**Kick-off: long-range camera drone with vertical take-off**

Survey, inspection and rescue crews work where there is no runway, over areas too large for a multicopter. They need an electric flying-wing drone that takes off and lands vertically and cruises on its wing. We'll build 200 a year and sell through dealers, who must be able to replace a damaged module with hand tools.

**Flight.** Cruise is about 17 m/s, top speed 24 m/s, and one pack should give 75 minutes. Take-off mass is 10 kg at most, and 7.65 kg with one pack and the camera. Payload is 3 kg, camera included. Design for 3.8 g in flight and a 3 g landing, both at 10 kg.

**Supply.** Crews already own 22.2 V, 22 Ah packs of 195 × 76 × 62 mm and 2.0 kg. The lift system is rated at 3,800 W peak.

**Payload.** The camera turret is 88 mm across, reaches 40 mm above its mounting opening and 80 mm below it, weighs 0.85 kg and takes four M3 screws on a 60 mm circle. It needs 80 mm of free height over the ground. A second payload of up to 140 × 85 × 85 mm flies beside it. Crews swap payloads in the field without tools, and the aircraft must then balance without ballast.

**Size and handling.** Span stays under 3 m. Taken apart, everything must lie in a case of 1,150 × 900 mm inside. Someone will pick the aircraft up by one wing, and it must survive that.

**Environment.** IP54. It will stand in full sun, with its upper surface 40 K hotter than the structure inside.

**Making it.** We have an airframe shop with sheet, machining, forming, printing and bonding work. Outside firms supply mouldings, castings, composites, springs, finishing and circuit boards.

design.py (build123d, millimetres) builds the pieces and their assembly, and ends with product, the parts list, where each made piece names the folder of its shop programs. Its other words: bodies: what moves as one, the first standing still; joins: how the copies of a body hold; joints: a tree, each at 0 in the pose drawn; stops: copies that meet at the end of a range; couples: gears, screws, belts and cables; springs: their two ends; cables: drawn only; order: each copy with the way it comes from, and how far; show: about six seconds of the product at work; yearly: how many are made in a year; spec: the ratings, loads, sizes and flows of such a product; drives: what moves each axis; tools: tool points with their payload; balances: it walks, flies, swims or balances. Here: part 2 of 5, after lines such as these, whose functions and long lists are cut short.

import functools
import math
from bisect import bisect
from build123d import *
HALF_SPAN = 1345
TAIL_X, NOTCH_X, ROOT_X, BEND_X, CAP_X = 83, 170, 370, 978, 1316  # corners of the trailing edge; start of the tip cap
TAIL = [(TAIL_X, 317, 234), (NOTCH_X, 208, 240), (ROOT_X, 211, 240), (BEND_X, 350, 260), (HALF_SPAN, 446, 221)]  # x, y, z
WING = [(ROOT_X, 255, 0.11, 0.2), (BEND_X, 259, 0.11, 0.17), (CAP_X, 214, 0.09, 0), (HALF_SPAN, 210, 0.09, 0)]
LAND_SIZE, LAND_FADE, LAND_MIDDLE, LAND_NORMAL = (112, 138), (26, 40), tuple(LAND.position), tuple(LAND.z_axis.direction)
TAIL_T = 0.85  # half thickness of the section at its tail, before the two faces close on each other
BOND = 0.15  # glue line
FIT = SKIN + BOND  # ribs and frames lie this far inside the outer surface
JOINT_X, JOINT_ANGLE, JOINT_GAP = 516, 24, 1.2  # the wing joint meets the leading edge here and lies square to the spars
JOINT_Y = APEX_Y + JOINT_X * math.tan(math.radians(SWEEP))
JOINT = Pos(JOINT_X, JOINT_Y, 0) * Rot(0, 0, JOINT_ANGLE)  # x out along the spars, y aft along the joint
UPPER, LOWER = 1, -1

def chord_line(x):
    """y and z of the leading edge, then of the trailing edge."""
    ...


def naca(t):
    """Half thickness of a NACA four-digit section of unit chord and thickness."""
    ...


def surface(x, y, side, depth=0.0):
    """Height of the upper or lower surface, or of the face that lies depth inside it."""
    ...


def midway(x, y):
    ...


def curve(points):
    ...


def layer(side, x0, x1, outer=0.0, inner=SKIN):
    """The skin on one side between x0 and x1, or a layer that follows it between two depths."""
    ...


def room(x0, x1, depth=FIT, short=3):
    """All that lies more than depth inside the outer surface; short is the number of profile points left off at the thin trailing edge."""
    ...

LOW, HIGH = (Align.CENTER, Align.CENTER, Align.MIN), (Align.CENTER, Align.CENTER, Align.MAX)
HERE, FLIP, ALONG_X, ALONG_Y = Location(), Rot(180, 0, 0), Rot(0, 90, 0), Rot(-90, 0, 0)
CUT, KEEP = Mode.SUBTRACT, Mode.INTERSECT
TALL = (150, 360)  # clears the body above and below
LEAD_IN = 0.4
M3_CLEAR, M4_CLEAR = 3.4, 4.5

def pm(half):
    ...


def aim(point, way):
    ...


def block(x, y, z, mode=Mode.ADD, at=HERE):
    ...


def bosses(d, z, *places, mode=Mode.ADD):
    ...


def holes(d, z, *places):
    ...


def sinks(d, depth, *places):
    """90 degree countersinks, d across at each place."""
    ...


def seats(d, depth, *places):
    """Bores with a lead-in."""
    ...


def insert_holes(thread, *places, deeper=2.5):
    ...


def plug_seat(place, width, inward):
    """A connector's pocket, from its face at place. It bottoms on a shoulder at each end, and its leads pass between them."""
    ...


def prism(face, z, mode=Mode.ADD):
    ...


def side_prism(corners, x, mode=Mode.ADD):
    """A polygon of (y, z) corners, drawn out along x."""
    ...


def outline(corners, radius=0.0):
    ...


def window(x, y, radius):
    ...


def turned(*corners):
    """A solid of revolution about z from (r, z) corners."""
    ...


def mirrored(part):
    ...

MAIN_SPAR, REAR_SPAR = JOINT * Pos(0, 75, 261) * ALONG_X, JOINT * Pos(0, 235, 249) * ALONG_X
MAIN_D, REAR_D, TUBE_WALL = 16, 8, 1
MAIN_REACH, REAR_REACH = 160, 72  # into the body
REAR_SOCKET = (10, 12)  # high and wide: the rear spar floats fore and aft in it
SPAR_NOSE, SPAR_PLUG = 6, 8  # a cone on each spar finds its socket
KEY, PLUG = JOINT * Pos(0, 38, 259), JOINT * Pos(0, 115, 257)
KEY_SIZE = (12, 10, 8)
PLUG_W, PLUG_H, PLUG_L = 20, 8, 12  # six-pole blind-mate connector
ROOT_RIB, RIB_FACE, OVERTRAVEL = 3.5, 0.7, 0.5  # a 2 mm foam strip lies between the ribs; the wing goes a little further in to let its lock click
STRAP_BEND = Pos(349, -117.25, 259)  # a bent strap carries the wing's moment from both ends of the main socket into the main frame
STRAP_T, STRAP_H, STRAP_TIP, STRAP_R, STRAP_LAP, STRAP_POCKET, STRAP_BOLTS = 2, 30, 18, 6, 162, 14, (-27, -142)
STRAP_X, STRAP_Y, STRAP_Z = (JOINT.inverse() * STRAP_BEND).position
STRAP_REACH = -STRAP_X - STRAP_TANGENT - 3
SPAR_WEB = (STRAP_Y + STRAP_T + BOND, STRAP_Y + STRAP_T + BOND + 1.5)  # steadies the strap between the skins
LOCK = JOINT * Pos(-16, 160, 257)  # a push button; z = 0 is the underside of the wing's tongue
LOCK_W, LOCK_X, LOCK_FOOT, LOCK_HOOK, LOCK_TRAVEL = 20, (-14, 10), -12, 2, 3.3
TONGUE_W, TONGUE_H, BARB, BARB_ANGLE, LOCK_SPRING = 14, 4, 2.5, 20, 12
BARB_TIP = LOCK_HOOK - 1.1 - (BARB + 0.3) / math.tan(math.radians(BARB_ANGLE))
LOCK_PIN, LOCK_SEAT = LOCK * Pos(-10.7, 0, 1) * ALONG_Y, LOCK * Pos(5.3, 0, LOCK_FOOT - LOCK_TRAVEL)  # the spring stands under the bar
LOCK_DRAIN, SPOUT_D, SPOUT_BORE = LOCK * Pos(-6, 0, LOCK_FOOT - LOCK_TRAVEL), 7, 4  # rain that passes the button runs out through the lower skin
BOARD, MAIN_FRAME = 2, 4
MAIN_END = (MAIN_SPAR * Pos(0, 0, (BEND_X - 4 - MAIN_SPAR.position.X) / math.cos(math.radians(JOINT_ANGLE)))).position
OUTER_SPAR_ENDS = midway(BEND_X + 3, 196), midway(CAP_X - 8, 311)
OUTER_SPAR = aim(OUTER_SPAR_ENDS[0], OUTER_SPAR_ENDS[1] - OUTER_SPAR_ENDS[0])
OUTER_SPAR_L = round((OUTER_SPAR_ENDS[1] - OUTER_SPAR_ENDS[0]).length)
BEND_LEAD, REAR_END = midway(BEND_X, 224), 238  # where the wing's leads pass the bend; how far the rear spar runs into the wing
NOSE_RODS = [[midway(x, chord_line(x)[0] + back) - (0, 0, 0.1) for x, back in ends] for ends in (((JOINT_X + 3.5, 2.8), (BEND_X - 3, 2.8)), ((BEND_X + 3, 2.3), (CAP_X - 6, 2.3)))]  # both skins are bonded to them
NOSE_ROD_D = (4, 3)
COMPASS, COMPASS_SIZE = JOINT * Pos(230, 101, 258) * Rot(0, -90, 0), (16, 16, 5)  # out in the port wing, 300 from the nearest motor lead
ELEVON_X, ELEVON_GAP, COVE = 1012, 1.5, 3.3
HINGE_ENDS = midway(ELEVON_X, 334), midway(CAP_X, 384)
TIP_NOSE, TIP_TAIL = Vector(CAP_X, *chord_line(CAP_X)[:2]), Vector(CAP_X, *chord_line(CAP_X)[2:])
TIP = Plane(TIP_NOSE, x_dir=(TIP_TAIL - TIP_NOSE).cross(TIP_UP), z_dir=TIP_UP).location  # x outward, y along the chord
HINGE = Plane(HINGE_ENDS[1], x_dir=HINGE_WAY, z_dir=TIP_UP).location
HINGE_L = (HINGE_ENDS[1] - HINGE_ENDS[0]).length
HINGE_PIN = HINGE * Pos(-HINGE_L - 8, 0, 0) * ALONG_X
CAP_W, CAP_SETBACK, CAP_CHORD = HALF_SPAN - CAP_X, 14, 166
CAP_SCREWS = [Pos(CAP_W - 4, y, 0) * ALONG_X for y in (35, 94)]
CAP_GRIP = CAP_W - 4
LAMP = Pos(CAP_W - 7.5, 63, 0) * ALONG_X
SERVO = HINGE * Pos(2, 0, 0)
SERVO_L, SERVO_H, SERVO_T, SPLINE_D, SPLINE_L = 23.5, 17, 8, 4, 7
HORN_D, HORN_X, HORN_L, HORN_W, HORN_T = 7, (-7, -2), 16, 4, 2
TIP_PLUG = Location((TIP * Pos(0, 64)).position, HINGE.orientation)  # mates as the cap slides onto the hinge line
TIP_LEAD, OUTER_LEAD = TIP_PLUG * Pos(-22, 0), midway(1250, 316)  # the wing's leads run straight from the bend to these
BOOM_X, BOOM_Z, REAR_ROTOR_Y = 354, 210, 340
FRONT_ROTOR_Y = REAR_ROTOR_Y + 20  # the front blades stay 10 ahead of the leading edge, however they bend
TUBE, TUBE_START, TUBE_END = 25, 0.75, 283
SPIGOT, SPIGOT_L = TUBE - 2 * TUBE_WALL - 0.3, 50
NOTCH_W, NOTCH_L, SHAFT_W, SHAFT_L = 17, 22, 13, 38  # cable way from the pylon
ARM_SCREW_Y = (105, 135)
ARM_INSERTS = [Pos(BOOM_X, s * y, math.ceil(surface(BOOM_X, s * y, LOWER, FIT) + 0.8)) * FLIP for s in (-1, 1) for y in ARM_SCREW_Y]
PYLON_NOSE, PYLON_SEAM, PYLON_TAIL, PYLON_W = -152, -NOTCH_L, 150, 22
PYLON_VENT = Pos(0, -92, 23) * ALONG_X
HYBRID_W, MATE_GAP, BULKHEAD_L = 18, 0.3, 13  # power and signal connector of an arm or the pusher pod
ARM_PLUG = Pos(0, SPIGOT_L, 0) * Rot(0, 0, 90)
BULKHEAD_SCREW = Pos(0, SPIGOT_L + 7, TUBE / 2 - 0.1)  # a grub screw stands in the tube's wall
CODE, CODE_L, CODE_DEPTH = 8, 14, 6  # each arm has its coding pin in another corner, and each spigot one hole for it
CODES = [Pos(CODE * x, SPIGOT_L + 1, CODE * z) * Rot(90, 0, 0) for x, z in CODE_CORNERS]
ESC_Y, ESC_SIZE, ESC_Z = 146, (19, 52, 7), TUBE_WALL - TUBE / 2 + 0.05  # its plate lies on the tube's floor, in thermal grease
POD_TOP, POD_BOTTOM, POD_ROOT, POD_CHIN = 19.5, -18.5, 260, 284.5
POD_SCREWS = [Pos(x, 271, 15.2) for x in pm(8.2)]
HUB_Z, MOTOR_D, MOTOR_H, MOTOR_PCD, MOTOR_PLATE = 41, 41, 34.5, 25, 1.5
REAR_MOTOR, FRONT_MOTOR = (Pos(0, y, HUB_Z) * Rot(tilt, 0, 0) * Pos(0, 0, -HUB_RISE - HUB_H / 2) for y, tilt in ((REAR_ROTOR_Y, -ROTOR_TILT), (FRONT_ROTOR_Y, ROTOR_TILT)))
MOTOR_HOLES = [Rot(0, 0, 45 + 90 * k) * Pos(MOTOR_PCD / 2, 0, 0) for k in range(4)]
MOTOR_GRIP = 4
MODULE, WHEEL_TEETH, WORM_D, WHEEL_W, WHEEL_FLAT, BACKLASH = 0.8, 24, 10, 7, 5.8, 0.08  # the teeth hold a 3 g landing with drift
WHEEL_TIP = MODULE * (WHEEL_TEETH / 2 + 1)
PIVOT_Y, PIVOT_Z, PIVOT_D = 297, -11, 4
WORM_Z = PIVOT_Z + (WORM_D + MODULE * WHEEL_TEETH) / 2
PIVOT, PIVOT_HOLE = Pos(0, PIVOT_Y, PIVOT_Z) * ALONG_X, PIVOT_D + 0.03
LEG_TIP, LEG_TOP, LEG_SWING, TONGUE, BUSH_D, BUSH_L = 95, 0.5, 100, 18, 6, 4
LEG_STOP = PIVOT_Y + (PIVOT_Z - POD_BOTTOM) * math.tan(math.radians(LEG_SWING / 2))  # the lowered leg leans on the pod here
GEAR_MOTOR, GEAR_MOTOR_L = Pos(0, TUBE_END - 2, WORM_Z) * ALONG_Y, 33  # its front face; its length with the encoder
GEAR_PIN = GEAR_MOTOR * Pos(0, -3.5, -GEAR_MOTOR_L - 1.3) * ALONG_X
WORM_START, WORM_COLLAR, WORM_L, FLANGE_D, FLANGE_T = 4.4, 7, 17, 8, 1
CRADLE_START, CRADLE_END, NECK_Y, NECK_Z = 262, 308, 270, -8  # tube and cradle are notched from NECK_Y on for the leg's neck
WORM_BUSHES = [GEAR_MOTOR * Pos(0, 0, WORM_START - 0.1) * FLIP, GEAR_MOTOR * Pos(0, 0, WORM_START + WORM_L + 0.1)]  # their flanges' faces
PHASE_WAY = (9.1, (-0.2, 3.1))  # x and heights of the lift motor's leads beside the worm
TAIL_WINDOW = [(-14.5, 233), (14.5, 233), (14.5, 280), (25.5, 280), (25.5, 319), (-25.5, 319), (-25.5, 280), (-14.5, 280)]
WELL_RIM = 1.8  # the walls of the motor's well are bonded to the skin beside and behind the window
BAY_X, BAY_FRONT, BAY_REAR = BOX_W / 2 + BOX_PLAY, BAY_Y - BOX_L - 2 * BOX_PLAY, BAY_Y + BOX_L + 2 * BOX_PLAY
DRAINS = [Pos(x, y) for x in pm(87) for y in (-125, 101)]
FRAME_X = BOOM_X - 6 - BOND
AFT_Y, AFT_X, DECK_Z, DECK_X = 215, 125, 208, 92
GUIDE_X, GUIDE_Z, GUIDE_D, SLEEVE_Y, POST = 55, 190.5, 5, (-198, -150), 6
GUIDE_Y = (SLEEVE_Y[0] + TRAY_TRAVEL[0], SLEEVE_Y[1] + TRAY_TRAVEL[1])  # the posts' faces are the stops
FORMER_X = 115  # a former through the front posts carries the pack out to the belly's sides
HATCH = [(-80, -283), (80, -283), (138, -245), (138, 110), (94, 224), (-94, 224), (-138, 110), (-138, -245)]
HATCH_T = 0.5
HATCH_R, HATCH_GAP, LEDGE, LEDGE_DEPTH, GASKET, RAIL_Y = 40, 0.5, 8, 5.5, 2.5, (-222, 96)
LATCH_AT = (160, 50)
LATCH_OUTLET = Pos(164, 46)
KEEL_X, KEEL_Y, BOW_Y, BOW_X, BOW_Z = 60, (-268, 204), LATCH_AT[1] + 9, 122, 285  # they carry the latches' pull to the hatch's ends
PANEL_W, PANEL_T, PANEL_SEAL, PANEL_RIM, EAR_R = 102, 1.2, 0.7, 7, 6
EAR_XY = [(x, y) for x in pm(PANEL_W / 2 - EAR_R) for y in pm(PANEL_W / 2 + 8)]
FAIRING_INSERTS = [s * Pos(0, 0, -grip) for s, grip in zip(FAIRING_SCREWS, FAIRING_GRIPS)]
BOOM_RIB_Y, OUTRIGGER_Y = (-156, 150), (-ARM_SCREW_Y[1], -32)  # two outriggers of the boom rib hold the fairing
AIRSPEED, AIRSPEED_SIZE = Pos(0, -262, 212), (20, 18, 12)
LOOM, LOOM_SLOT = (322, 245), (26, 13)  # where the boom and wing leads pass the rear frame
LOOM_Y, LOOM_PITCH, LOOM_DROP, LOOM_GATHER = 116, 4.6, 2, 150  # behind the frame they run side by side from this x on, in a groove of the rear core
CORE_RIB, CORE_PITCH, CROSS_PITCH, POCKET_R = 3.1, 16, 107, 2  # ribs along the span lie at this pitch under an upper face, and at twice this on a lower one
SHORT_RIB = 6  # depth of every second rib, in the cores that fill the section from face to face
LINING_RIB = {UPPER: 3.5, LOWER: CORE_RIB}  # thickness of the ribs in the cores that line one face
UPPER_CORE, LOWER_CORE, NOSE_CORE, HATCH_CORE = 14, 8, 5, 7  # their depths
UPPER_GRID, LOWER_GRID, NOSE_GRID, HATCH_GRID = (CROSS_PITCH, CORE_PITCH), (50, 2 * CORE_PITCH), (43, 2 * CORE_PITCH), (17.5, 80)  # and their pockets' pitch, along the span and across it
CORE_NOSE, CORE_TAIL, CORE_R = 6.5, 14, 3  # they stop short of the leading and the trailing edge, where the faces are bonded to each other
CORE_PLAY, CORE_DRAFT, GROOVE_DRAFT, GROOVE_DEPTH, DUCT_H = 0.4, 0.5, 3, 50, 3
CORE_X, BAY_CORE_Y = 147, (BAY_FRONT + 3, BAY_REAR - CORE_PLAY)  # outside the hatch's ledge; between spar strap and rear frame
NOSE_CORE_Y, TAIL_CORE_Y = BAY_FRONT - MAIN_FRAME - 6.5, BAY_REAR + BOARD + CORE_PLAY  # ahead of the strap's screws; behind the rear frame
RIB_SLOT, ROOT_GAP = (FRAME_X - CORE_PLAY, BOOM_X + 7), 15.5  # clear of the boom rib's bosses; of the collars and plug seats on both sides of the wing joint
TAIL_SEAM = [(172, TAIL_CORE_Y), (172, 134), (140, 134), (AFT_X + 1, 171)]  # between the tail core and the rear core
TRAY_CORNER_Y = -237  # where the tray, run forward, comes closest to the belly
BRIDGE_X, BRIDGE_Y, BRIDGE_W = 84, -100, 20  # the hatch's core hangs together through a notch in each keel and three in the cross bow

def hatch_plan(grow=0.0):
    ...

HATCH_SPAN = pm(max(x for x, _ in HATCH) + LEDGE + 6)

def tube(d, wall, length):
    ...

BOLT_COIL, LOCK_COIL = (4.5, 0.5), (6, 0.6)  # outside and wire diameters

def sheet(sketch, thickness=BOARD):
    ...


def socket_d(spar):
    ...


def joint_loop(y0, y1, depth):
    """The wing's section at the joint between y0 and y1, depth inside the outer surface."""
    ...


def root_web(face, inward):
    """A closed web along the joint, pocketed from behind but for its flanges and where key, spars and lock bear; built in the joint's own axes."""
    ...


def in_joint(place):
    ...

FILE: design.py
@functools.cache
def make_port_body_rib():
    """Closes the body at the wing joint: spar sockets, the strap's pocket, key pocket, plug seat and the lock's housing with its spout."""
    face, lock, floor, rear = -RIB_FACE, in_joint(LOCK), LOCK_FOOT - LOCK_TRAVEL, in_joint(REAR_SPAR)
    with BuildPart() as piece:
        root_web(face, -1)
        block((face - KEY_SIZE[0] - 2.6, face), pm(KEY_SIZE[1] / 2 + 1.8), pm(KEY_SIZE[2] / 2 + 1.8), at=in_joint(KEY))
        block((-PLUG_L - 1.5, face), pm(PLUG_W / 2 + 1.6), pm(PLUG_H / 2 + 1.4), at=in_joint(PLUG))
        block((LOCK_X[0] - 2, face - lock.position.X), pm(LOCK_W / 2 + 2), (floor - 1.6, 20), at=lock)
        block((-STRAP_POCKET, face), (STRAP_Y - 2, STRAP_Y + 10), [STRAP_Z + e for e in pm(STRAP_TIP / 2 + 3)])
        bosses(socket_d(MAIN_D) + 3.6, (face - 14, face), in_joint(MAIN_SPAR))
        block(*(pm(e / 2 + 1.8) for e in REAR_SOCKET), (face - 14, face), at=rear)
        seats(socket_d(MAIN_D) + 0.2, 20, in_joint(MAIN_SPAR) * Pos(0, 0, face))
        block(*(pm(e / 2 + 0.1) for e in REAR_SOCKET), (-20, 0), CUT, rear)
        block((-20, -2.5), (STRAP_Y - BOND, STRAP_Y + STRAP_T + BOND), [STRAP_Z + e for e in pm(STRAP_TIP / 2 + BOND)], CUT)
        block((face - KEY_SIZE[0] - 1, 0), pm(KEY_SIZE[1] / 2 + 0.3), pm(KEY_SIZE[2] / 2 + 0.3), CUT, in_joint(KEY))
        plug_seat(in_joint(PLUG), PLUG_W, -1)
        block((LOCK_X[0] - 0.25, LOCK_X[1] + 0.25), pm(LOCK_W / 2 + 0.25), (floor, 20), CUT, lock)
        block((0, 20), pm(TONGUE_W / 2 + 0.3), (-BARB - 0.3, TONGUE_H + 0.3), CUT, lock)
        bosses(4.4, (0, 3), in_joint(LOCK_SEAT))
        holes(3.1, pm(LOCK_W), in_joint(LOCK_PIN))
        bosses(SPOUT_D, (-10, 0), in_joint(LOCK_DRAIN))
        holes(SPOUT_BORE, (-10, 0), in_joint(LOCK_DRAIN))
        add(JOINT.inverse() * room(ROOT_X - 10, JOINT_X + 30), mode=KEEP)
    return piece.part


@functools.cache
def make_port_wing_lock():
    """Thumb button, flush with the skin; a spring lifts its bar behind the barb of the wing's tongue."""
    pin = LOCK.inverse() * LOCK_PIN
    with BuildPart() as piece:
        prism(window(LOCK_X, pm(LOCK_W / 2), 2), (LOCK_FOOT, 20))
        block((BARB_TIP - 0.8, LOCK_X[1]), pm(TONGUE_W / 2 + 0.3), (-0.1, TONGUE_H + LOCK_TRAVEL + 0.3), CUT)
        block((BARB_TIP - 0.8, LOCK_HOOK), pm(TONGUE_W / 2 + 0.3), (-BARB - 0.2, 0), CUT)
        block(pm(1), pm(TONGUE_W / 2 + 0.3), pm(1), CUT, Pos(LOCK_X[1], 0, 0) * Rot(0, 45, 0))
        holes(LOCK_COIL[0] + 0.6, (0, LOCK_SPRING), LOCK.inverse() * LOCK_SEAT)
        block((LOCK_X[0] + 2, 0), pm(LOCK_W / 2 - 2), (LOCK_FOOT, -BARB - 2), CUT)
        extrude(Plane.XZ * Pos(pin.position.X, pin.position.Z + LOCK_TRAVEL / 2 + 0.1) * window(pm(1.7), pm(LOCK_TRAVEL / 2 + 1.62), 1.5), LOCK_W, both=True, mode=CUT)
        add(LOCK.inverse() * room(ROOT_X, JOINT_X, 0.01), mode=KEEP)
    return piece.part


def make_lock_spring():
    return tube(*LOCK_COIL, LOCK_SPRING)


@functools.cache
def make_port_boom_rib():
    """Takes the arms' screws and the inner ends of both spar sockets. The spar strap passes through it, and lies against a web that runs to the joint;
    two outriggers hold the antenna fairing."""
    web, strap = (FRAME_X + BOND, FRAME_X + BOND + 2.5), [STRAP_Z + e for e in pm(STRAP_H / 2 + BOND)]
    with BuildPart() as piece:
        block((-MAIN_REACH - 10, -STRAP_POCKET - BOND), SPAR_WEB, TALL, at=JOINT)
        for x in (-112, -76, -40):
            holes(24, pm(5), JOINT * Pos(x, STRAP_Y, STRAP_Z) * ALONG_Y)
        block((STRAP_X - 5, STRAP_X + 10), (STRAP_Y - 3, STRAP_Y + 10), TALL, at=JOINT)
        block((web[0] - 40, web[0]), (BOOM_RIB_Y[0], 0), TALL, CUT)
        block(web, BOOM_RIB_Y, TALL)
        for y, z in (((-27, 27), (200, 257)), ((-78, -40), (246, 268)), ((36, 62), (241, 257))):
            extrude(Plane.YZ.offset(web[0]) * window(y, z, 6), web[1] - web[0], dir=(1, 0, 0), mode=CUT)
        bosses(10, (-14.5, 4), *ARM_INSERTS)
        for place in ARM_INSERTS:
            block((web[0], BOOM_X), [place.position.Y + e for e in pm(3)], (TALL[0], place.position.Z + 13))
        for place, y in zip(FAIRING_INSERTS, OUTRIGGER_Y):
            x1, y1, z1 = place.position
            prism(outline([(web[0] + 1, y - 1.3), (x1, y1 - 1.3), (x1, y1 + 1.3), (web[0] + 1, y + 1.3)]), (TALL[0], z1 + 7))
        bosses(8, (-8.5, 2.5), *FAIRING_INSERTS)
        bosses(socket_d(MAIN_D) + 3.4, (-MAIN_REACH - 2, -MAIN_REACH + 26), MAIN_SPAR)
        seats(socket_d(MAIN_D) + 0.2, 26, MAIN_SPAR * Pos(0, 0, 26 - MAIN_REACH))
        block(*(pm(e / 2 + 1.7) for e in REAR_SOCKET), (-REAR_REACH - 8, 12 - REAR_REACH), at=REAR_SPAR)
        block(*(pm(e / 2 + 0.1) for e in REAR_SOCKET), (-REAR_REACH, 0), CUT, REAR_SPAR)
        block((-MAIN_REACH - 30, 0), (STRAP_Y - BOND, SPAR_WEB[0]), strap, CUT, JOINT)
        block((web[0] - 40, STRAP_BEND.position.X), (BAY_FRONT, BAY_FRONT + STRAP_T + 2 * BOND), strap, CUT)
        insert_holes(4, *ARM_INSERTS, deeper=6.5)
        insert_holes(3, *FAIRING_INSERTS, deeper=3.5)
        add(room(FRAME_X - 60, JOINT_X), mode=KEEP)
    return piece.part


def strap_leg(length, full):
    """One leg of the spar strap, from the bend along x: full height as far as full, then tapered."""
    corners = [(0, STRAP_H / 2), (full, STRAP_H / 2), (length - STRAP_POCKET, STRAP_TIP / 2), (length, STRAP_TIP / 2)]
    return outline([(x, -y) for x, y in corners] + corners[::-1])


def strap_legs():
    """The lap on the main frame with its bolt holes, and the leg that runs beside the main socket."""
    with BuildSketch() as lap:
        add(Rot(0, 0, 180) * strap_leg(STRAP_LAP, 50))
        with Locations(*((x, 0) for x in STRAP_BOLTS)):
            Circle(M3_CLEAR / 2, mode=CUT)
    return lap.sketch, strap_leg(STRAP_REACH, 30)


def make_spar_strap():
    """Symmetric about its middle line, so that it fits either side."""
    lap, leg = strap_legs()
    centre = Pos(0, 0, STRAP_R + STRAP_T)
    with BuildPart() as piece:
        add(sheet(lap, STRAP_T))
        revolve(Plane.YZ * window(pm(STRAP_H / 2), (0, STRAP_T), 0), Axis(centre.position, (0, -1, 0)), JOINT_ANGLE)
        add(centre * Rot(0, -JOINT_ANGLE, 0) * centre.inverse() * sheet(leg, STRAP_T))
    return piece.part


def make_starboard_body_rib():
    return mirrored(make_port_body_rib())


def make_starboard_wing_lock():
    return mirrored(make_port_wing_lock())


def make_starboard_boom_rib():
    return mirrored(make_port_boom_rib())


def make_main_socket():
    return tube(socket_d(MAIN_D), TUBE_WALL - 0.05, MAIN_REACH - RIB_FACE)


def make_rear_socket():
    with BuildPart() as piece:
        Box(*REAR_SOCKET, REAR_REACH - RIB_FACE, align=LOW)
        Box(*(e - 2 * TUBE_WALL + 0.1 for e in REAR_SOCKET), REAR_REACH - RIB_FACE, align=LOW, mode=CUT)
    return piece.part


MAIN_L = round((MAIN_END - MAIN_SPAR.position).length) + MAIN_REACH - 2 - SPAR_NOSE
MAIN_START = (MAIN_END - MAIN_SPAR.position).length - MAIN_L
REAR_START = SPAR_NOSE + 2 - REAR_REACH
REAR_L = REAR_END - REAR_START


def make_main_spar():
    return tube(MAIN_D, TUBE_WALL, MAIN_L)


def make_rear_spar():
    return tube(REAR_D, TUBE_WALL, REAR_L)


def make_outer_spar():
    return tube(REAR_D, TUBE_WALL, OUTER_SPAR_L)


def spar_nose(d):
    with BuildPart() as piece:
        r, plug = d / 2 - 0.1, d / 2 - TUBE_WALL - 0.1
        turned((plug - 1.5, SPAR_PLUG), (plug - 1.5, -SPAR_NOSE), (r - 2, -SPAR_NOSE), (r, 0), (plug, 0), (plug, SPAR_PLUG))
    return piece.part


def make_main_spar_nose():
    return spar_nose(MAIN_D)


def make_rear_spar_nose():
    return spar_nose(REAR_D)


def nose_rod(k):
    a, b = NOSE_RODS[k]
    return tube(NOSE_ROD_D[k], 0.5, math.floor((b - a).length))


@functools.cache
def make_port_root_rib():
    """The wing's root: spar collars, plug seat, the key and the barbed tongue."""
    face, lock = RIB_FACE, in_joint(LOCK)
    with BuildPart() as piece:
        root_web(face, 1)
        block((face, OVERTRAVEL + PLUG_L + 1.5), pm(PLUG_W / 2 + 1.6), pm(PLUG_H / 2 + 1.4), at=in_joint(PLUG))
        plug_seat(in_joint(PLUG) * Pos(OVERTRAVEL, 0), PLUG_W, 1)
        for spar, d in ((MAIN_SPAR, MAIN_D), (REAR_SPAR, REAR_D)):
            bosses(d + 3.6, (face, face + 12), in_joint(spar))
            seats(d + 0.2, 20, in_joint(spar) * Pos(0, 0, face + 12))
        add(JOINT.inverse() * room(ROOT_X - 10, JOINT_X + 30), mode=KEEP)
        block((-face - KEY_SIZE[0], face), pm(KEY_SIZE[1] / 2), pm(KEY_SIZE[2] / 2), at=in_joint(KEY))
        chamfer(piece.edges().filter_by_position(Axis.X, -face - KEY_SIZE[0] - 0.01, -face - KEY_SIZE[0] + 0.01), 1)
        root, barb = face - lock.position.X, LOCK_HOOK - 0.1
        tongue = [(root, 0), (barb, 0), (barb, -BARB), (barb - 1, -BARB), (BARB_TIP, 0.3), (BARB_TIP, TONGUE_H - 1), (BARB_TIP + 1, TONGUE_H), (root, TONGUE_H)]
        extrude(lock * Face(Wire.make_polygon([(x, 0, z) for x, z in tongue])), TONGUE_W / 2, both=True)
    return piece.part


def make_root_gasket():
    """Silicone foam strip, 3 x 2, laid round spars, plug and lock, and squeezed to 1.4."""
    outer, inner = (joint_loop(8 + inset, 262 - inset, FIT + 0.4 + inset) for inset in (0, 3))
    return sheet(Face(outer, [inner]), 2 * RIB_FACE)


def hinge_spar_y(x, ahead):
    """Where the strip that closes the wing ahead of the elevon lies, at x."""
    share = (x - ELEVON_X) / (CAP_X - ELEVON_X)
    return HINGE_ENDS[0].Y + (HINGE_ENDS[1].Y - HINGE_ENDS[0].Y) * share - NOSE_R[0] - (NOSE_R[1] - NOSE_R[0]) * share - 0.7 - ahead


NOSE_R = [surface(p.X, p.Y, UPPER) - p.Z - 0.15 for p in HINGE_ENDS]
HINGE_SPAR = 2.2


@functools.cache
def make_port_bend_rib():
    """Joins the main spar to the drooped outer spar."""
    main = aim(MAIN_END, -MAIN_SPAR.z_axis.direction)
    with BuildPart() as piece:
        block((BEND_X - 1.2, BEND_X + 1.2), (100, 335), TALL)
        bosses(MAIN_D + 3.4, (-8, 24), main)
        bosses(REAR_D + 8, (-4, 28), OUTER_SPAR)
        seats(MAIN_D + 0.2, 24, main * Pos(0, 0, 24))
        seats(REAR_D + 0.2, 28, OUTER_SPAR * Pos(0, 0, 28))
        for point, length, height in ((BEND_LEAD, 30, 13), (midway(BEND_X, 142), 34, 12), (midway(BEND_X, 268), 36, 8)):
            extrude(Plane.YZ.offset(BEND_X) * Pos(point.Y, point.Z) * window(pm(length / 2), pm(height / 2), height / 2 - 0.5), 2, both=True, mode=CUT)
        add(room(BEND_X - 50, BEND_X + 50), mode=KEEP)
    return piece.part


@functools.cache
def make_port_tip_frame():
    """The tip rib with the strip that closes the wing ahead of the elevon and carries its inner pin."""
    inner, spar_end = ELEVON_X - ELEVON_GAP, OUTER_SPAR * Pos(0, 0, OUTER_SPAR_L) * FLIP
    inserts = [TIP * s * Pos(0, 0, -CAP_GRIP) for s in CAP_SCREWS]
    with BuildPart() as piece:
        prism(outline([(x, hinge_spar_y(x, ahead)) for x, ahead in ((inner - 1, 0), (CAP_X + 3, 0), (CAP_X + 3, HINGE_SPAR), (inner - 1, HINGE_SPAR))]), TALL)
        block((inner - 11, inner), (hinge_spar_y(inner - 11, HINGE_SPAR + 1), HINGE_ENDS[0].Y + 4), TALL)
        block((CAP_X - 4.5, CAP_X + 3), (TIP_NOSE.Y - 5, hinge_spar_y(CAP_X, 1.5)), TALL)
        block((2 - PLUG_L, 2), pm(PLUG_W / 2 + 1.6), pm(PLUG_H / 2 + 1.6), at=TIP_PLUG)
        bosses(7.5, (-8, 0), *inserts)
        bosses(REAR_D + 3.4, (-6, 10), spar_end)
        seats(REAR_D + 0.2, 10, spar_end * Pos(0, 0, 10))
        insert_holes(3, *inserts, deeper=5)
        holes(2.1, (0, 12), HINGE_PIN)
        block((-PLUG_L - 2, 5), pm(PLUG_W / 2 + 0.1), pm(PLUG_H / 2 + 0.1), CUT, TIP_PLUG)
        block((0, 20), (-20, 200), pm(30), CUT, TIP)
        add(room(ELEVON_X - 30, CAP_X + 10), mode=KEEP)
    return piece.part


def spline_shaft(play=0.0):
    """Section of the servo's output spline, drawn with eight faces."""
    with BuildSketch(Plane.YZ) as sketch:
        RegularPolygon(SPLINE_D / 2 + play, 8)
    return sketch.sketch

@functools.cache
def make_port_elevon():
    """Built about its hinge line: x runs outward along it."""
    def section(x, wall=0.0):
        share = 1 + x / HINGE_L
        r = NOSE_R[0] + (NOSE_R[1] - NOSE_R[0]) * share - wall
        a, b = ((HINGE.inverse() * Pos(s, *chord_line(s)[2:])).position for s in (ELEVON_X, CAP_X))
        tail = a + (b - a) * ((x - a.X) / (b.X - a.X))
        y, z, edge = tail.Y - 11 * wall, tail.Z, 0.7
        top, bottom = Vector(x, 0.1 * r, 0.995 * r), Vector(x, 0.1 * r, -0.995 * r)
        corners = [top, (x, y, z + edge), (x, y, z - edge), bottom]
        return Wire([Edge.make_three_point_arc(bottom, (x, -r, 0), top), *(Edge.make_line(p, q) for p, q in zip(corners, corners[1:]))])
    with BuildPart() as piece:
        add(Solid.make_loft([section(-HINGE_L - 4), section(14)]))
        add(Solid.make_loft([section(-HINGE_L + 14, 0.9), section(-14, 0.9)]), mode=CUT)
        block((-ELEVON_GAP, 50), pm(300), pm(50), CUT, HINGE.inverse() * TIP)
        block((-50, 0), pm(100), pm(50), CUT, HINGE.inverse() * Pos(HINGE_ENDS[0]) * Location((0, 0, 0), TIP.orientation))
        holes(HORN_D + 0.3, (HORN_X[0] - 0.1, 5), ALONG_X)
        block((HORN_X[1] - HORN_T - 0.1, 5), (0, HORN_L + 0.15), pm(HORN_W / 2 + 0.15), CUT)
        holes(2.3, (0, 24), HINGE.inverse() * HINGE_PIN)
        holes(4, (-20, 10), Pos(0, 22, 0) * ALONG_X)  # lets the powder out
    return piece.part


def make_tip_cap():
    """Symmetric about its chord, so that it fits either wing; holds the servo, the lamp and their plug."""
    def section(x, y0, chord, edge):
        stations = [(1 - math.cos(math.pi * k / 16)) / 2 for k in range(17)]
        top, bottom = ([Vector(x, y0 + chord * t, s * ((WING[-1][2] * chord - edge) * naca(t) + (TAIL_T - BOND / 3) * t)) for t in stations] for s in (1, -1))
        return Wire([curve(top[:0:-1] + bottom), Edge.make_line(bottom[-1], top[-1])])
    servo = TIP.inverse() * SERVO
    with BuildPart() as hollow:
        add(Solid.make_loft([section(0, 4, 150, 1), section(CAP_W - 1.6, CAP_SETBACK + 3.5, 145, 2.2)]))
        for screw in CAP_SCREWS:
            block((0, CAP_W), pm(4.5), pm(10), CUT, Pos(0, screw.position.Y))
        block((0, CAP_W), (CAP_SCREWS[1].position.Y, servo.position.Y + SERVO_T + 4), pm(10), CUT)
        block((0, PLUG_L), pm(PLUG_W / 2 - 2), pm(10), CUT, TIP.inverse() * TIP_PLUG)
        block(pm(10), pm(4.5), (-1.5, 10), CUT, LAMP)
    with BuildPart() as piece:
        add(Solid.make_loft([section(0, 0, (TIP_TAIL - TIP_NOSE).length, 0), section(CAP_W, CAP_SETBACK, CAP_CHORD, 1.2)]))
        add(hollow.part, mode=CUT)
        block((-5, SERVO_H + 0.1), (SERVO_T / 2 + 0.1, SERVO_T / 2 - SERVO_L - 0.1), pm(SERVO_T / 2 + 0.1), CUT, servo)
        block((0, CAP_W - 9), (44, 86), pm(PLUG_H / 2 + 0.1), CUT)
        for s in (-1, 1):  # the servo's lead passes the rear screw
            block((0, 19), (85, 102), (s * 2.6, s * 4.4), CUT)
        holes(M3_CLEAR, (-CAP_W, 0), *CAP_SCREWS)
        holes(6, (0, 10), *CAP_SCREWS)
        holes(5.1, (0, 10), LAMP)
        holes(6, (-5, 1), LAMP)
    return piece.part


def make_starboard_root_rib():
    return mirrored(make_port_root_rib())


def make_starboard_bend_rib():
    return mirrored(make_port_bend_rib())


def make_starboard_tip_frame():
    return mirrored(make_port_tip_frame())


def make_starboard_elevon():
    return mirrored(make_port_elevon())


# ================ Foam cores ================
FULL_DEPTH = (LOWER, FIT), (UPPER, FIT)
WING_GRID = JOINT * Pos(in_joint(COMPASS).position.X + (CORE_RIB - CROSS_PITCH) / 2 + 2 * BOND, in_joint(MAIN_SPAR).position.Y)  # the middle of a pocket


def joint_xy(x, y):
    return tuple((JOINT * Pos(x, y)).position)[:2]


def joint_crossing(x, y):
    """Where the line that runs along the spars at y of the joint reaches the aircraft's x."""
    turn = math.radians(JOINT_ANGLE)
    return x, JOINT_Y + y / math.cos(turn) + (x - JOINT_X) * math.tan(turn)


def behind_nose(x, margin=CORE_NOSE):
    return x, chord_line(x)[0] + margin


def before_tail(x, margin=CORE_TAIL):
    return x, chord_line(x)[2] - margin


def symmetric(corners):
    return [*corners, *((-x, y) for x, y in corners[::-1])]


def core_span(plan):
    box = plan.bounding_box()
    return math.floor(box.min.X) - 15, min(math.ceil(box.max.X) + 15, HALF_SPAN)


def heights(plan, side, depth):
    """Lowest and highest point of a face over the plan's edge."""
    levels = [surface(p.X, p.Y, side, depth) for p in plan.face().outer_wire().positions([k / 40 for k in range(40)])]
    return math.floor(min(levels)) - 2, math.ceil(max(levels)) + 2


def drafted(plan, z):
    with BuildPart() as solid:
        extrude(Pos(0, 0, z[0]) * plan, z[1] - z[0], dir=(0, 0, 1), taper=CORE_DRAFT)
    return solid.part


def core_blank(plan, below):
    """The plan, drawn up with draft from under the core's lower face."""
    return drafted(plan, (heights(plan, *below)[0] - 3, TALL[1] - 15))


def pocket_plans(plan, below, above, grid, pitch, rib=CORE_RIB):
    """Each pocket's row and plan. They lie on a grid, a rib apart, and are cut back to leave a rim that is a rib thick at its top."""
    rim = rib + (heights(plan, *above)[1] - heights(plan, *below)[0]) * math.tan(math.radians(CORE_DRAFT))
    inside = grid.inverse() * offset(plan, -round(rim, 1) - POCKET_R)
    box, size = inside.bounding_box(), [p - rib - 2 * POCKET_R for p in pitch]
    columns, rows = (range(round(low / p), round(high / p) + 1) for low, high, p in zip(box.min, box.max, pitch))
    cells = [(j, inside & Pos(i * pitch[0], j * pitch[1]) * Rectangle(*size)) for i in columns for j in rows]
    return [(grid * Pos(0, j * pitch[1]), grid * offset(face, POCKET_R)) for j, cell in cells if cell for face in cell.faces() if face.area > 30]


def core_pocket(plan, below, above):
    return drafted(plan, (heights(plan, *below)[0], heights(plan, *above)[1]))


def coffer(row, plan):
    """A pocket between two deep ribs; a short rib spans it under the upper face."""
    box = (row.inverse() * plan).bounding_box()
    with BuildPart() as solid:
        add(core_pocket(plan, *FULL_DEPTH))
        if min(-box.min.Y, box.max.Y) > CORE_RIB / 2 + 2 * POCKET_R:
            stations = [(row * Pos(box.min.X - 1 + (box.size.X + 2) * k / 4, 0)).position for k in range(5)]
            foot = curve([Vector(p.X, p.Y, surface(p.X, p.Y, UPPER, FIT + SHORT_RIB)) for p in stations])
            corners = [foot @ 1, stations[-1] + (0, 0, TALL[1]), stations[0] + (0, 0, TALL[1]), foot @ 0]
            extrude(Face(Wire([foot, *(Edge.make_line(a, b) for a, b in zip(corners, corners[1:]))])), CORE_RIB / 2, dir=row.y_axis.direction, both=True, mode=CUT)
    return solid.part


def filled(plan, grid, grooves):
    """A core from face to face: its plan, lower and upper face, pockets and grooves. The grooves are open below, so that it drops over what lies in them."""
    return plan, *FULL_DEPTH, [coffer(*cell) for cell in pocket_plans(plan, *FULL_DEPTH, grid, (CROSS_PITCH, 2 * CORE_PITCH))], grooves


def lined(plan, side, depths, grid, pitch, grooves=()):
    """The same for a core of even depth on one face."""
    faces = [(side, depth) for depth in depths[::-side]]
    return plan, *faces, [core_pocket(cell, *faces) for _, cell in pocket_plans(plan, *faces, grid, pitch, LINING_RIB[side])], grooves


def foam_core(plan, below, above, pockets, grooves):
    span = core_span(plan)
    with BuildPart() as piece:
        add(core_blank(plan, below))
        add([*pockets, *grooves], mode=CUT)
        add(room(*span) if below[0] != above[0] else layer(below[0], *span, *sorted((below[1], above[1]))), mode=KEEP)
    return piece.part


def upright(point, way):
    """The upright plane square to way."""
    return Plane(point, x_dir=Vector(0, 0, 1).cross(way), z_dir=way)


def channel(place, d, z):
    """A round-topped groove for a tube that lies along z of place."""
    draft, r = math.radians(GROOVE_DRAFT), d / 2
    shoulder, foot = (r * math.cos(draft), r * math.sin(draft)), (r / math.cos(draft) + GROOVE_DEPTH * math.tan(draft), -GROOVE_DEPTH)
    with BuildPart() as groove:
        with BuildSketch(upright(place.position, place.z_axis.direction).offset(z[0])):
            with BuildLine():
                Polyline(*symmetric([shoulder, foot]))
                ThreePointArc(shoulder, (0, r), (-shoulder[0], shoulder[1]))
            make_face()
        extrude(amount=z[1] - z[0])
    return groove.part


def duct(a, b, width):
    """A flat-topped groove for leads that run side by side from a to b."""
    section = outline(symmetric([(width / 2, DUCT_H), (width / 2 + GROOVE_DEPTH * math.tan(math.radians(GROOVE_DRAFT)), -GROOVE_DEPTH)]))
    with BuildPart() as groove:
        extrude(upright(a, b - a).offset(-10) * section, (b - a).length + 20, dir=b - a)
    return groove.part


def recess(plan, roof):
    """A groove with a level top."""
    with BuildPart() as groove:
        extrude(Pos(0, 0, roof) * plan, GROOVE_DEPTH, dir=(0, 0, -1), taper=-GROOVE_DRAFT)
    return groove.part


@functools.cache
def inner_core():
    """From the root rib to the bend rib. Spars and leads lie between deep ribs, in notches of the cross ribs; the compass sits on one of these."""
    end, bend = BEND_X - 4, (MAIN_END - MAIN_SPAR.position).length
    plan = outline([behind_nose(joint_xy(ROOT_GAP, 6)[0]), behind_nose(end), before_tail(end), before_tail(joint_xy(ROOT_GAP, 333)[0])], CORE_R)
    return filled(plan, WING_GRID, [channel(MAIN_SPAR, MAIN_D + 2 * BOND, (-200, bend - 25)), channel(MAIN_SPAR, MAIN_D + 4, (bend - 50, 700)),
                                    channel(REAR_SPAR, REAR_D + 2 * BOND, (-100, REAR_END + 1)), duct((PLUG * Pos(0, -1.5)).position, BEND_LEAD, 13)])


@functools.cache
def outer_core():
    """From the bend rib to the tip frame, ahead of the elevon; notched for the outer spar and the leads."""
    ends, (start, end) = (BEND_X + 8, CAP_X - 20), OUTER_SPAR_ENDS
    plan = outline([*(behind_nose(x, CORE_NOSE - 1) for x in ends), *((x, hinge_spar_y(x, HINGE_SPAR + 3)) for x in ends[::-1])], CORE_R)
    grid = Pos(start.X, start.Y) * Rot(0, 0, math.degrees(math.atan2(end.Y - start.Y, end.X - start.X))) * Pos(CROSS_PITCH / 2 + 5, 0)
    return filled(plan, grid, [channel(OUTER_SPAR, REAR_D + 2 * BOND, (-60, 400)), channel(OUTER_SPAR, REAR_D + 8.6, (-60, 29)),
                               duct(BEND_LEAD, OUTER_LEAD, 10), duct(OUTER_LEAD - (0, 4, 0), TIP_LEAD.position, 19)])


@functools.cache
def front_core():
    """The body's leading edge, ahead of main frame and spar strap; slotted for the boom rib, grooved for its front outrigger."""
    (inner, outer), rib_nose, strap = RIB_SLOT, BOOM_RIB_Y[0] - CORE_PLAY, STRAP_Y - 3 - CORE_PLAY
    plan = outline([behind_nose(CORE_X), behind_nose(joint_xy(-ROOT_GAP, 6)[0]), joint_xy(-ROOT_GAP, strap), joint_crossing(outer, strap),
                    (outer, rib_nose), (inner, rib_nose), (inner, NOSE_CORE_Y), (CORE_X, NOSE_CORE_Y)], CORE_R)
    return filled(plan, WING_GRID, [outrigger_groove(0)])


def outrigger_groove(k):
    """Lies along the ribs, and is as wide as the outrigger's slant needs."""
    start, end = (in_joint(place).position for place in (Pos(FRAME_X, OUTRIGGER_Y[k]), FAIRING_INSERTS[k]))
    return recess(JOINT * window((start.X + 2, end.X + 4.5), (end.Y - 4.5, start.Y + 4.5), 2), end.Z + 8.5 + CORE_PLAY)


@functools.cache
def root_core():
    """Between boom rib and body rib, from over the main socket to the rear one; notched for the wing lock, grooved for the rear outrigger and the antenna's and the wing's leads."""
    front, rear, lock = SPAR_WEB[1] + CORE_PLAY, in_joint(REAR_SPAR).position.Y - CORE_PITCH + CORE_RIB, in_joint(LOCK).position
    notch, cheeks, socket = lock.X + LOCK_X[0] - 2 - CORE_PLAY, [lock.Y + e for e in pm(LOCK_W / 2 + 2 + CORE_PLAY)], socket_d(MAIN_D) / 2 + 2
    plan = outline([joint_crossing(RIB_SLOT[1], front), *(joint_xy(x, y) for x, y in ((-ROOT_GAP, front), (-ROOT_GAP, cheeks[0]), (notch, cheeks[0]), (notch, cheeks[1]), (-ROOT_GAP, cheeks[1]), (-ROOT_GAP, rear))),
                    joint_crossing(RIB_SLOT[1], rear)], CORE_R)
    over_socket = window((-MAIN_REACH, 0), (STRAP_Y - 8, in_joint(MAIN_SPAR).position.Y + socket), 2)
    antenna_lead, wing_lead = window((-140, -72), (80, 118), 2), outline([(-110, 191), (-77, 180), (-54, 120), (0, 120), (0, 104), (-65, 104), (-88, 165), (-110, 172)], CORE_R)
    return filled(plan, WING_GRID, [recess(JOINT * over_socket, MAIN_SPAR.position.Z + socket), recess(JOINT * antenna_lead, 254), recess(JOINT * wing_lead, 261), outrigger_groove(1)])


@functools.cache
def rear_core():
    """The body's trailing edge and tail, behind rear frame, hatch and aft frame; slotted for the boom rib, grooved for the loom."""
    (inner, outer), rib_tail, socket = RIB_SLOT, BOOM_RIB_Y[1] + CORE_PLAY, in_joint(REAR_SPAR).position.Y + REAR_SOCKET[1] / 2 + 2
    block_x, frame, ledge, rib = TAIL_WINDOW[4][0] + WELL_RIM + CORE_PLAY, AFT_Y + BOARD + CORE_PLAY, HATCH[4][1] + LEDGE + 1, -RIB_FACE - ROOT_RIB - CORE_PLAY
    plan = outline([(inner, TAIL_CORE_Y), (inner, rib_tail), (outer, rib_tail), joint_crossing(outer, socket), joint_xy(rib, socket), before_tail(joint_xy(rib, 333)[0]),
                    (NOTCH_X - 5, TAIL[1][1] - CORE_TAIL), (TAIL_X, TAIL[0][1] - 22), before_tail(block_x, 22), (block_x, ledge), (HATCH[4][0] - 10, ledge), (HATCH[4][0] + 10, frame),
                    (TAIL_SEAM[-1][0], frame), *TAIL_SEAM[::-1]], CORE_R)
    half, start, front = LOOM_SLOT[0] / 2 - 1.5, LOOM_GATHER, BAY_REAR - 10
    way = outline([(start, LOOM_Y - half), (LOOM[0] - half, LOOM_Y - half), (LOOM[0] - half, front), (LOOM[0] + half, front), (LOOM[0] + half, LOOM_Y + half), (start, LOOM_Y + half)], 9)
    return filled(plan, Pos(inner - CROSS_PITCH / 2 - CORE_RIB / 2, LOOM_Y - 1), [recess(way, LOOM[1] + 3.3)])


@functools.cache
def upper_core():
    """Under the upper face between the frames; notched for the latch and the inner ends of both spar sockets, relieved over the loom."""
    (front, rear), rib, latch = BAY_CORE_Y, RIB_SLOT[0], [LATCH_AT[1] + e for e in (-16, 12)]
    plan = outline([(CORE_X, front), (rib - 17, front), (rib - 17, front + 30), (rib, front + 30), (rib, rear - 20), (rib - 8, rear - 20), (rib - 8, rear), (CORE_X, rear),
                    (CORE_X, latch[1]), (LATCH_AT[0] + 22, latch[1]), (LATCH_AT[0] + 22, latch[0]), (CORE_X, latch[0])], CORE_R)
    return lined(plan, UPPER, (FIT, FIT + UPPER_CORE), WING_GRID, UPPER_GRID, [recess(window((LOOM[0] - LOOM_SLOT[0] / 2, rib + 5), (rear - 40, rear + 5), 2), LOOM[1] + 5)])


@functools.cache
def lower_core():
    """On the lower face between the frames, round the panel's frame; the latch's drain passes through one of its pockets."""
    (front, rear), (x, y, _), bay = BAY_CORE_Y, LAND_MIDDLE, BAY_X + BOARD + CORE_PLAY
    (near, far), ears = [x + e for e in pm(PANEL_W / 2 + 2.5)], [y + e for e in pm(EAR_XY[-1][1] + EAR_R + 2.5)]
    plan = outline([(bay, front), (RIB_SLOT[0], front), (RIB_SLOT[0], ears[0]), (near, ears[0]), (near, ears[1]), (far - 6, ears[1]), (far - 6, rear), (bay, rear)], CORE_R)
    return lined(plan, LOWER, (FIT, FIT + LOWER_CORE), LATCH_OUTLET * Pos(15, -3), LOWER_GRID)


@functools.cache
def nose_core():
    """On the belly under the battery; notched for the nose block and for the tray's base with its former, and with a pocket where each of the tray's corners comes close."""
    edge, rail, former = CORE_X - CORE_PLAY, GUIDE_X + 5 + CORE_PLAY, (GUIDE_Y[0] - POST - CORE_PLAY, GUIDE_Y[0] + CORE_PLAY)
    shelf, tip = AIRSPEED.position.Y + AIRSPEED_SIZE[1] / 2 + 1, FORMER_X + CORE_R
    plan = outline(symmetric([(12, shelf), *(behind_nose(x, 22) for x in (12, 60, 105, edge)), (edge, NOSE_CORE_Y), (rail, NOSE_CORE_Y), (rail, former[1]), (tip, former[1]), (tip, former[0])]), CORE_R)
    return lined(plan, LOWER, (FIT, FIT + NOSE_CORE), Pos(0, TRAY_CORNER_Y), NOSE_GRID)


@functools.cache
def tail_core():
    """On the belly under the avionics; notched for the two drains."""
    x, y, _ = DRAINS[-1].position
    notch = [(x - 5, TAIL_CORE_Y), (x - 5, y + 5), (x + 5, y + 5), (x + 5, TAIL_CORE_Y)]
    plan = outline(symmetric([*notch, *((x - CORE_PLAY, y - CORE_PLAY * (y > TAIL_CORE_Y)) for x, y in TAIL_SEAM), (AFT_X, AFT_Y - CORE_PLAY)]), CORE_R)
    return lined(plan, LOWER, (FIT, FIT + LOWER_CORE), Pos(0, TAIL_CORE_Y + LOWER_GRID[1] / 2), LOWER_GRID)


@functools.cache
def hatch_core():
    """Inside the gasket; slotted for keels and cross bow, which are bonded to the face itself, and notched for keepers and tongue."""
    slot, (front, rear), half = (-CORE_PLAY, BOARD + CORE_PLAY), KEEL_Y, BRIDGE_W / 2
    port = [*(window([KEEL_X + e for e in slot], y, 0) for y in ((front - 20, BRIDGE_Y - half), (BRIDGE_Y + half, rear + 20))),
            *(window(x, [BOW_Y + e for e in slot], 0) for x in ((half, BRIDGE_X - half), (BRIDGE_X + half, HATCH_SPAN[1]))),
            window((BOW_X - 14, HATCH_SPAN[1]), (LATCH_AT[1] - 17, BOW_Y + 1), 0), window((0, KEEL_X + 20), (front - 20, front + 7), 0)]
    blank = hatch_plan(-LEDGE - 2)
    with BuildSketch() as plan:
        add(blank)
        add([*port, *(cut.mirror(Plane.YZ) for cut in port)], mode=CUT)
    return lined(plan.sketch, UPPER, (HATCH_T + BOND, HATCH_T + BOND + HATCH_CORE), Pos(0, BRIDGE_Y), HATCH_GRID)


@functools.cache
def make_port_inner_core():
    return foam_core(*inner_core())


def make_starboard_inner_core():
    return mirrored(make_port_inner_core())


@functools.cache
def make_port_outer_core():
    return foam_core(*outer_core())


def make_starboard_outer_core():
    return mirrored(make_port_outer_core())


@functools.cache
def make_port_front_core():
    return foam_core(*front_core())


def make_starboard_front_core():
    return mirrored(make_port_front_core())


@functools.cache
def make_port_root_core():
    return foam_core(*root_core())


def make_starboard_root_core():
    return mirrored(make_port_root_core())


@functools.cache
def make_port_rear_core():
    return foam_core(*rear_core())


def make_starboard_rear_core():
    return mirrored(make_port_rear_core())


@functools.cache
def make_port_upper_core():
    return foam_core(*upper_core())


def make_starboard_upper_core():
    return mirrored(make_port_upper_core())


@functools.cache
def make_port_lower_core():
    return foam_core(*lower_core())


def make_starboard_lower_core():
    return mirrored(make_port_lower_core())


def make_nose_core():
    return foam_core(*nose_core())


def make_tail_core():
    return foam_core(*tail_core())


def make_hatch_core():
    return foam_core(*hatch_core())


# ================ Pylons and arms ================
def pylon(y):
    """The stretch y of the pylon between the skin and the arms, with a collar on the skin; its origin is on the boom's axis."""
    def plan(grow):
        with BuildSketch() as sketch:
            with Locations((0, PYLON_NOSE + 2 + 34)):
                Ellipse(PYLON_W / 2 + grow, 34 + grow)
            add(window(pm(PYLON_W / 2 + grow), (PYLON_NOSE + 36, PYLON_TAIL), 0))
        return sketch.sketch
    down = Pos(-BOOM_X, 0, -BOOM_Z)
    with BuildPart() as collar:
        prism(plan(1.5), (TUBE / 2 + 0.05, 45))
        add(down * room(BOOM_X - 20, BOOM_X + 20, -3), mode=KEEP)
    with BuildPart() as piece:
        prism(plan(0), (TUBE / 2 + 0.05, 45))
        add(collar.part)
        side_prism([(y[0], 0), (y[1], 0), *((e, 33 - e / 20) for e in y[::-1])], pm(20), KEEP)
        holes(M4_CLEAR, (0, 50), *(Pos(0, s * y) for s in (-1, 1) for y in ARM_SCREW_Y))
        for pocket in ((-129, -111), (-99, PYLON_SEAM - 4), (NOTCH_L + 4, 99)):
            prism(window(pm(PYLON_W / 2 - 1.6), pocket, 4), (TUBE / 2 + 2, 50), CUT)
        holes(3, pm(PYLON_W), PYLON_VENT)
        add(down * room(BOOM_X - 20, BOOM_X + 20, -0.1), mode=CUT)
    return piece.part


@functools.cache
def make_port_pylon_nose():
    return pylon((PYLON_NOSE - 5, PYLON_SEAM - 0.2))


@functools.cache
def make_port_pylon_saddle():
    """Carries the two spigots that the arms slide onto, each with a socket in its end; the leads come down through its neck."""
    with BuildPart() as piece:
        block(pm(SPIGOT / 2), pm(SPIGOT_L), pm(SPIGOT / 2))
        chamfer(piece.edges(), 1)
        block(pm(TUBE / 2), pm(TUBE_START - 0.05), pm(TUBE / 2))
        prism(window(pm(NOTCH_W / 2 - 0.2), pm(NOTCH_L - 0.5), NOTCH_R), (0, TUBE / 2 + 1))
        add(pylon((PYLON_SEAM, PYLON_TAIL + 5)))
        block(pm(SPIGOT / 2 - 1.8), pm(SPIGOT_L - PLUG_L - 2), pm(SPIGOT / 2 - 1.8), CUT)
        for arm, code in zip((Rot(0, 0, 180), HERE), CODES):
            plug_seat(arm * ARM_PLUG, HYBRID_W, -1)
            seats(3.6, PLUG_L + 3, arm * code * Pos(0, 0, 1) * FLIP)
        prism(window(pm(SHAFT_W / 2), pm(SHAFT_L / 2), 1), (0, 50), CUT)
    return piece.part


def make_starboard_pylon_nose():
    return mirrored(make_port_pylon_nose())


def make_starboard_pylon_saddle():
    return mirrored(make_port_pylon_saddle())


ACCESS_D, NOTCH_R, NECK_W, GRUB_HOLE = 8, 3, TONGUE + 1, 3.1
BULKHEAD_INSERT = Pos(0, BULKHEAD_SCREW.position.Y, SPIGOT / 2)


def make_arm_bulkhead():
    """Closes the arm toward the body and holds its plug and its coding pin."""
    with BuildPart() as piece:
        block(pm(SPIGOT / 2), (SPIGOT_L + 1, SPIGOT_L + 1 + BULKHEAD_L), pm(SPIGOT / 2))
        chamfer(piece.faces().sort_by(Axis.Y)[-1].edges(), 0.6)
        block(pm(SPIGOT / 2 - 1.5), (SPIGOT_L + 1 + CODE_DEPTH + 1.5, 100), (1.5 - SPIGOT / 2, -PLUG_H / 2 - 1.5), CUT)
        plug_seat(ARM_PLUG * Pos(MATE_GAP, 0), HYBRID_W, 1)
        holes(3.1, (-CODE_DEPTH, 0), *CODES)
        insert_holes(3, BULKHEAD_INSERT, deeper=1.5)
    return piece.part


def make_arm_tube():
    with BuildPart() as piece:
        with BuildSketch(Plane.XZ.offset(-TUBE_START)):
            Rectangle(TUBE, TUBE)
            Rectangle(TUBE - 2 * TUBE_WALL, TUBE - 2 * TUBE_WALL, mode=CUT)
        extrude(amount=TUBE_START - TUBE_END)
        prism(window(pm(NOTCH_W / 2), (-10, NOTCH_L), NOTCH_R), (0, TUBE), CUT)
        prism(window(pm(NECK_W / 2), (NECK_Y, TUBE_END + 10), NOTCH_R), (-TUBE, 0), CUT)
        holes(M4_CLEAR, (0, TUBE), *(Pos(0, y) for y in ARM_SCREW_Y))
        holes(ACCESS_D, (-TUBE, 0), *(Pos(0, y) for y in ARM_SCREW_Y))
        holes(M3_CLEAR, (-7, 0), *POD_SCREWS)
        holes(GRUB_HOLE, pm(2), BULKHEAD_SCREW)
    return piece.part


def pod(motor, middle, crease, reach, crown, seam):
    """The rounded housing at an arm's end: a socket for tube and cradle, a well for the motor, vents below."""
    def plan(z, wide, reach, waist, root):
        side = [Edge.make_spline([Vector(s * root, POD_ROOT - 2, z), Vector(s * waist, 292, z), Vector(s * wide, middle, z)], [Vector(0, 1, 0), Vector(0, 1, 0)]) for s in (1, -1)]
        nose = Edge.make_ellipse(reach, wide, Plane((0, middle, z), x_dir=(0, 1, 0), z_dir=(0, 0, 1)), -90, 90)
        return Wire([side[0], nose, side[1], Edge.make_line(side[1] @ 0, side[0] @ 0)])
    chin, widest, top = (-12.5, 24.5, 33, 17.4, 15.3), (crease, 26.5, reach, 18.2, 15.8), (POD_TOP, 23.2, crown, 14.8, 13.2)
    floor = motor * Pos(0, 0, -MOTOR_PLATE)
    with BuildPart() as hollow:
        add(Solid.make_loft([plan(-11, 22.9, 31, 15.6, 13.3), plan(crease, 24.9, reach - 2.6, 16.4, 14), plan(16, 22.3, crown - 0.5, 14, 12)], ruled=True))
        block(pm(30), (250, 276), pm(30), CUT)
        for y, z in (((250, CRADLE_END + 2.5), (-30, -4)), ((250, CRADLE_END + 2.5), (9, 30)), ((CRADLE_END - 3, CRADLE_END + 2.5), pm(30))):  # the socket's lands
            block(pm(30), y, z, CUT)
    with BuildPart() as piece:
        add(Solid.make_loft([plan(POD_BOTTOM, 20, 24.5, 14.2, 12.5), plan(*chin), plan(*widest), plan(*top)], ruled=True))
        side_prism([(250, 25), (POD_ROOT, 25), (POD_ROOT, 15), (POD_CHIN, POD_BOTTOM), (POD_CHIN, -25), (250, -25)], pm(30), CUT)
        side_prism([(250, 14.4), (middle - 22, POD_TOP - 0.2), (middle - 22, 25), (250, 25)], pm(30), CUT)
        block(pm(TUBE / 2 + 0.15), (250, CRADLE_END + 0.2), (-15.7, TUBE / 2 + 0.1), CUT)
        block(pm(TONGUE / 2 + 0.3), (250, LEG_STOP + 0.02), (-25, 0), CUT)
        block(pm(WHEEL_W / 2 + 0.4), (250, PIVOT_Y + WHEEL_TIP), (-25, 0), CUT)
        block(pm(11.5), (CRADLE_END, CRADLE_END + 4), (-7, 6), CUT)
        add(hollow.part, mode=CUT)
        holes(MOTOR_D + 2, (0, 45), floor)
        holes(M3_CLEAR, (-12, 0), *(floor * h for h in MOTOR_HOLES))
        holes(6.2, (-12, MOTOR_PLATE - MOTOR_GRIP), *(floor * h for h in MOTOR_HOLES))
        holes(7, (-12, 0), floor)
        for turn, length in ((0, 17), (72, 11), (-72, 11), (112, 9), (-112, 9)):
            extrude(floor * Rot(0, 0, turn) * Pos(0, 19.6, 2) * window(pm(length / 2), pm(2), 1.5), 12, dir=-floor.z_axis.direction, mode=CUT)
        holes(M3_CLEAR, (-4, 0), *POD_SCREWS)
        holes(6.2, (0, 5), *POD_SCREWS)
        with BuildPart(mode=CUT):  # the seam of the nose cap
            block(pm(30), pm(0.3), pm(40), at=seam)
            add(Solid.make_loft([plan(z, w - 0.4, r - 0.4, a - 0.4, b) for z, w, r, a, b in (chin, widest, top)], ruled=True), mode=CUT)
            for z in ((-50, chin[0] + 1), (POD_TOP - 2, 50)):
                block(pm(40), (280, 420), z, CUT)
    return piece.part

def make_front_pod():
    return pod(FRONT_MOTOR, FRONT_ROTOR_Y, 7, 41, 29, Pos(0, FRONT_ROTOR_Y - 20, 5) * Rot(42, 0, 0))


def make_rear_pod():
    return pod(REAR_MOTOR, REAR_ROTOR_Y, -2, 40, 24, Pos(0, REAR_ROTOR_Y + 7, 5) * Rot(20, 0, 0))


def make_motor_plate():
    """Spreads the lift motor's heat and its screws' load over the pod's floor."""
    with BuildSketch() as sketch:
        Circle(17.5)
        Circle(3.5, mode=CUT)
        with Locations(*MOTOR_HOLES):
            Circle(M3_CLEAR / 2, mode=CUT)
    return sheet(sketch.sketch, MOTOR_PLATE)


def make_leg_cradle():
    """Plugs into the tube's end, with the speed controller on its tail. The pivot and the seats of the worm's two bushes are reamed in one jig;
    the gear motor hangs on its shaft in a pocket that only takes its torque. The lift motor's leads are laid in from the side and from above."""
    inserts = [Pos(s.position.X, s.position.Y, SPIGOT / 2) for s in POD_SCREWS]
    inner, outer = ((bush * Pos(0, 0, FLANGE_T)).position.Y for bush in WORM_BUSHES)
    top, foot, tail, lane, bed = TUBE / 2 - 0.1, -TUBE / 2 + 0.1, ESC_Z + ESC_SIZE[2] + 0.1, PHASE_WAY[0], PHASE_WAY[1][0] - 1.8
    with BuildPart() as piece:
        block(pm(SPIGOT / 2), (CRADLE_START, TUBE_END + 1), pm(SPIGOT / 2))
        chamfer(piece.faces().sort_by(Axis.Y)[0].edges(), 1)
        block(pm(6.6), (GEAR_PIN.position.Y - 3, CRADLE_START + 1), (tail, SPIGOT / 2))
        block(pm(5), (ESC_Y + 10, CRADLE_START), (tail, WORM_Z - 6.3))
        side_prism([(TUBE_END, top), (CRADLE_END - 1, top), (CRADLE_END, top - 1), (CRADLE_END, -14.5), (CRADLE_END - 1, -15.5), (291, -15.5), (288, foot), (TUBE_END, foot)], pm(TUBE / 2))
        side_prism([(NECK_Y, -20), (NECK_Y, NECK_Z + 0.5), (TUBE_END, NECK_Z + 0.5), (TUBE_END + 2, -4.6), (CRADLE_END, -4.6), (CRADLE_END, -20)], pm(TONGUE / 2 + 0.3), CUT)
        block(pm(TONGUE / 2 + 0.3), (CRADLE_START, NECK_Y - 1.5), (1.5 - SPIGOT / 2, tail), CUT)
        block(pm(WORM_R[1] + 0.4), (inner, outer), (-20, 20), CUT)
        holes(2 * WHEEL_TIP + 1, pm(WHEEL_W / 2 + 0.4), PIVOT)
        block(pm(5.3), pm(6.3), (-100, 0.3), CUT, GEAR_MOTOR)
        for s in (-1, 1):
            block((s * (lane - 1.7), s * 20), (CRADLE_START, TUBE_END - 0.1), (bed, PHASE_WAY[1][1] + 1.8), CUT)
            block((s * (lane - 1.7), s * 20), (POD_SCREWS[0].position.Y + 5, TUBE_END - 0.1), (bed, 20), CUT)
            block((s * (lane - 1.7), s * (lane + 1.7)), (TUBE_END - 1, CRADLE_END), (bed, 20), CUT)
        holes(BUSH_D, (0, 30), GEAR_MOTOR)
        holes(2.2, pm(15), GEAR_PIN)
        insert_holes(3, *inserts, deeper=1.2)
        holes(PIVOT_HOLE, pm(15), PIVOT)
        sinks(PIVOT_D + 0.8, LEAD_IN, PIVOT * Pos(0, 0, TUBE / 2), PIVOT * FLIP * Pos(0, 0, TUBE / 2))
    return piece.part
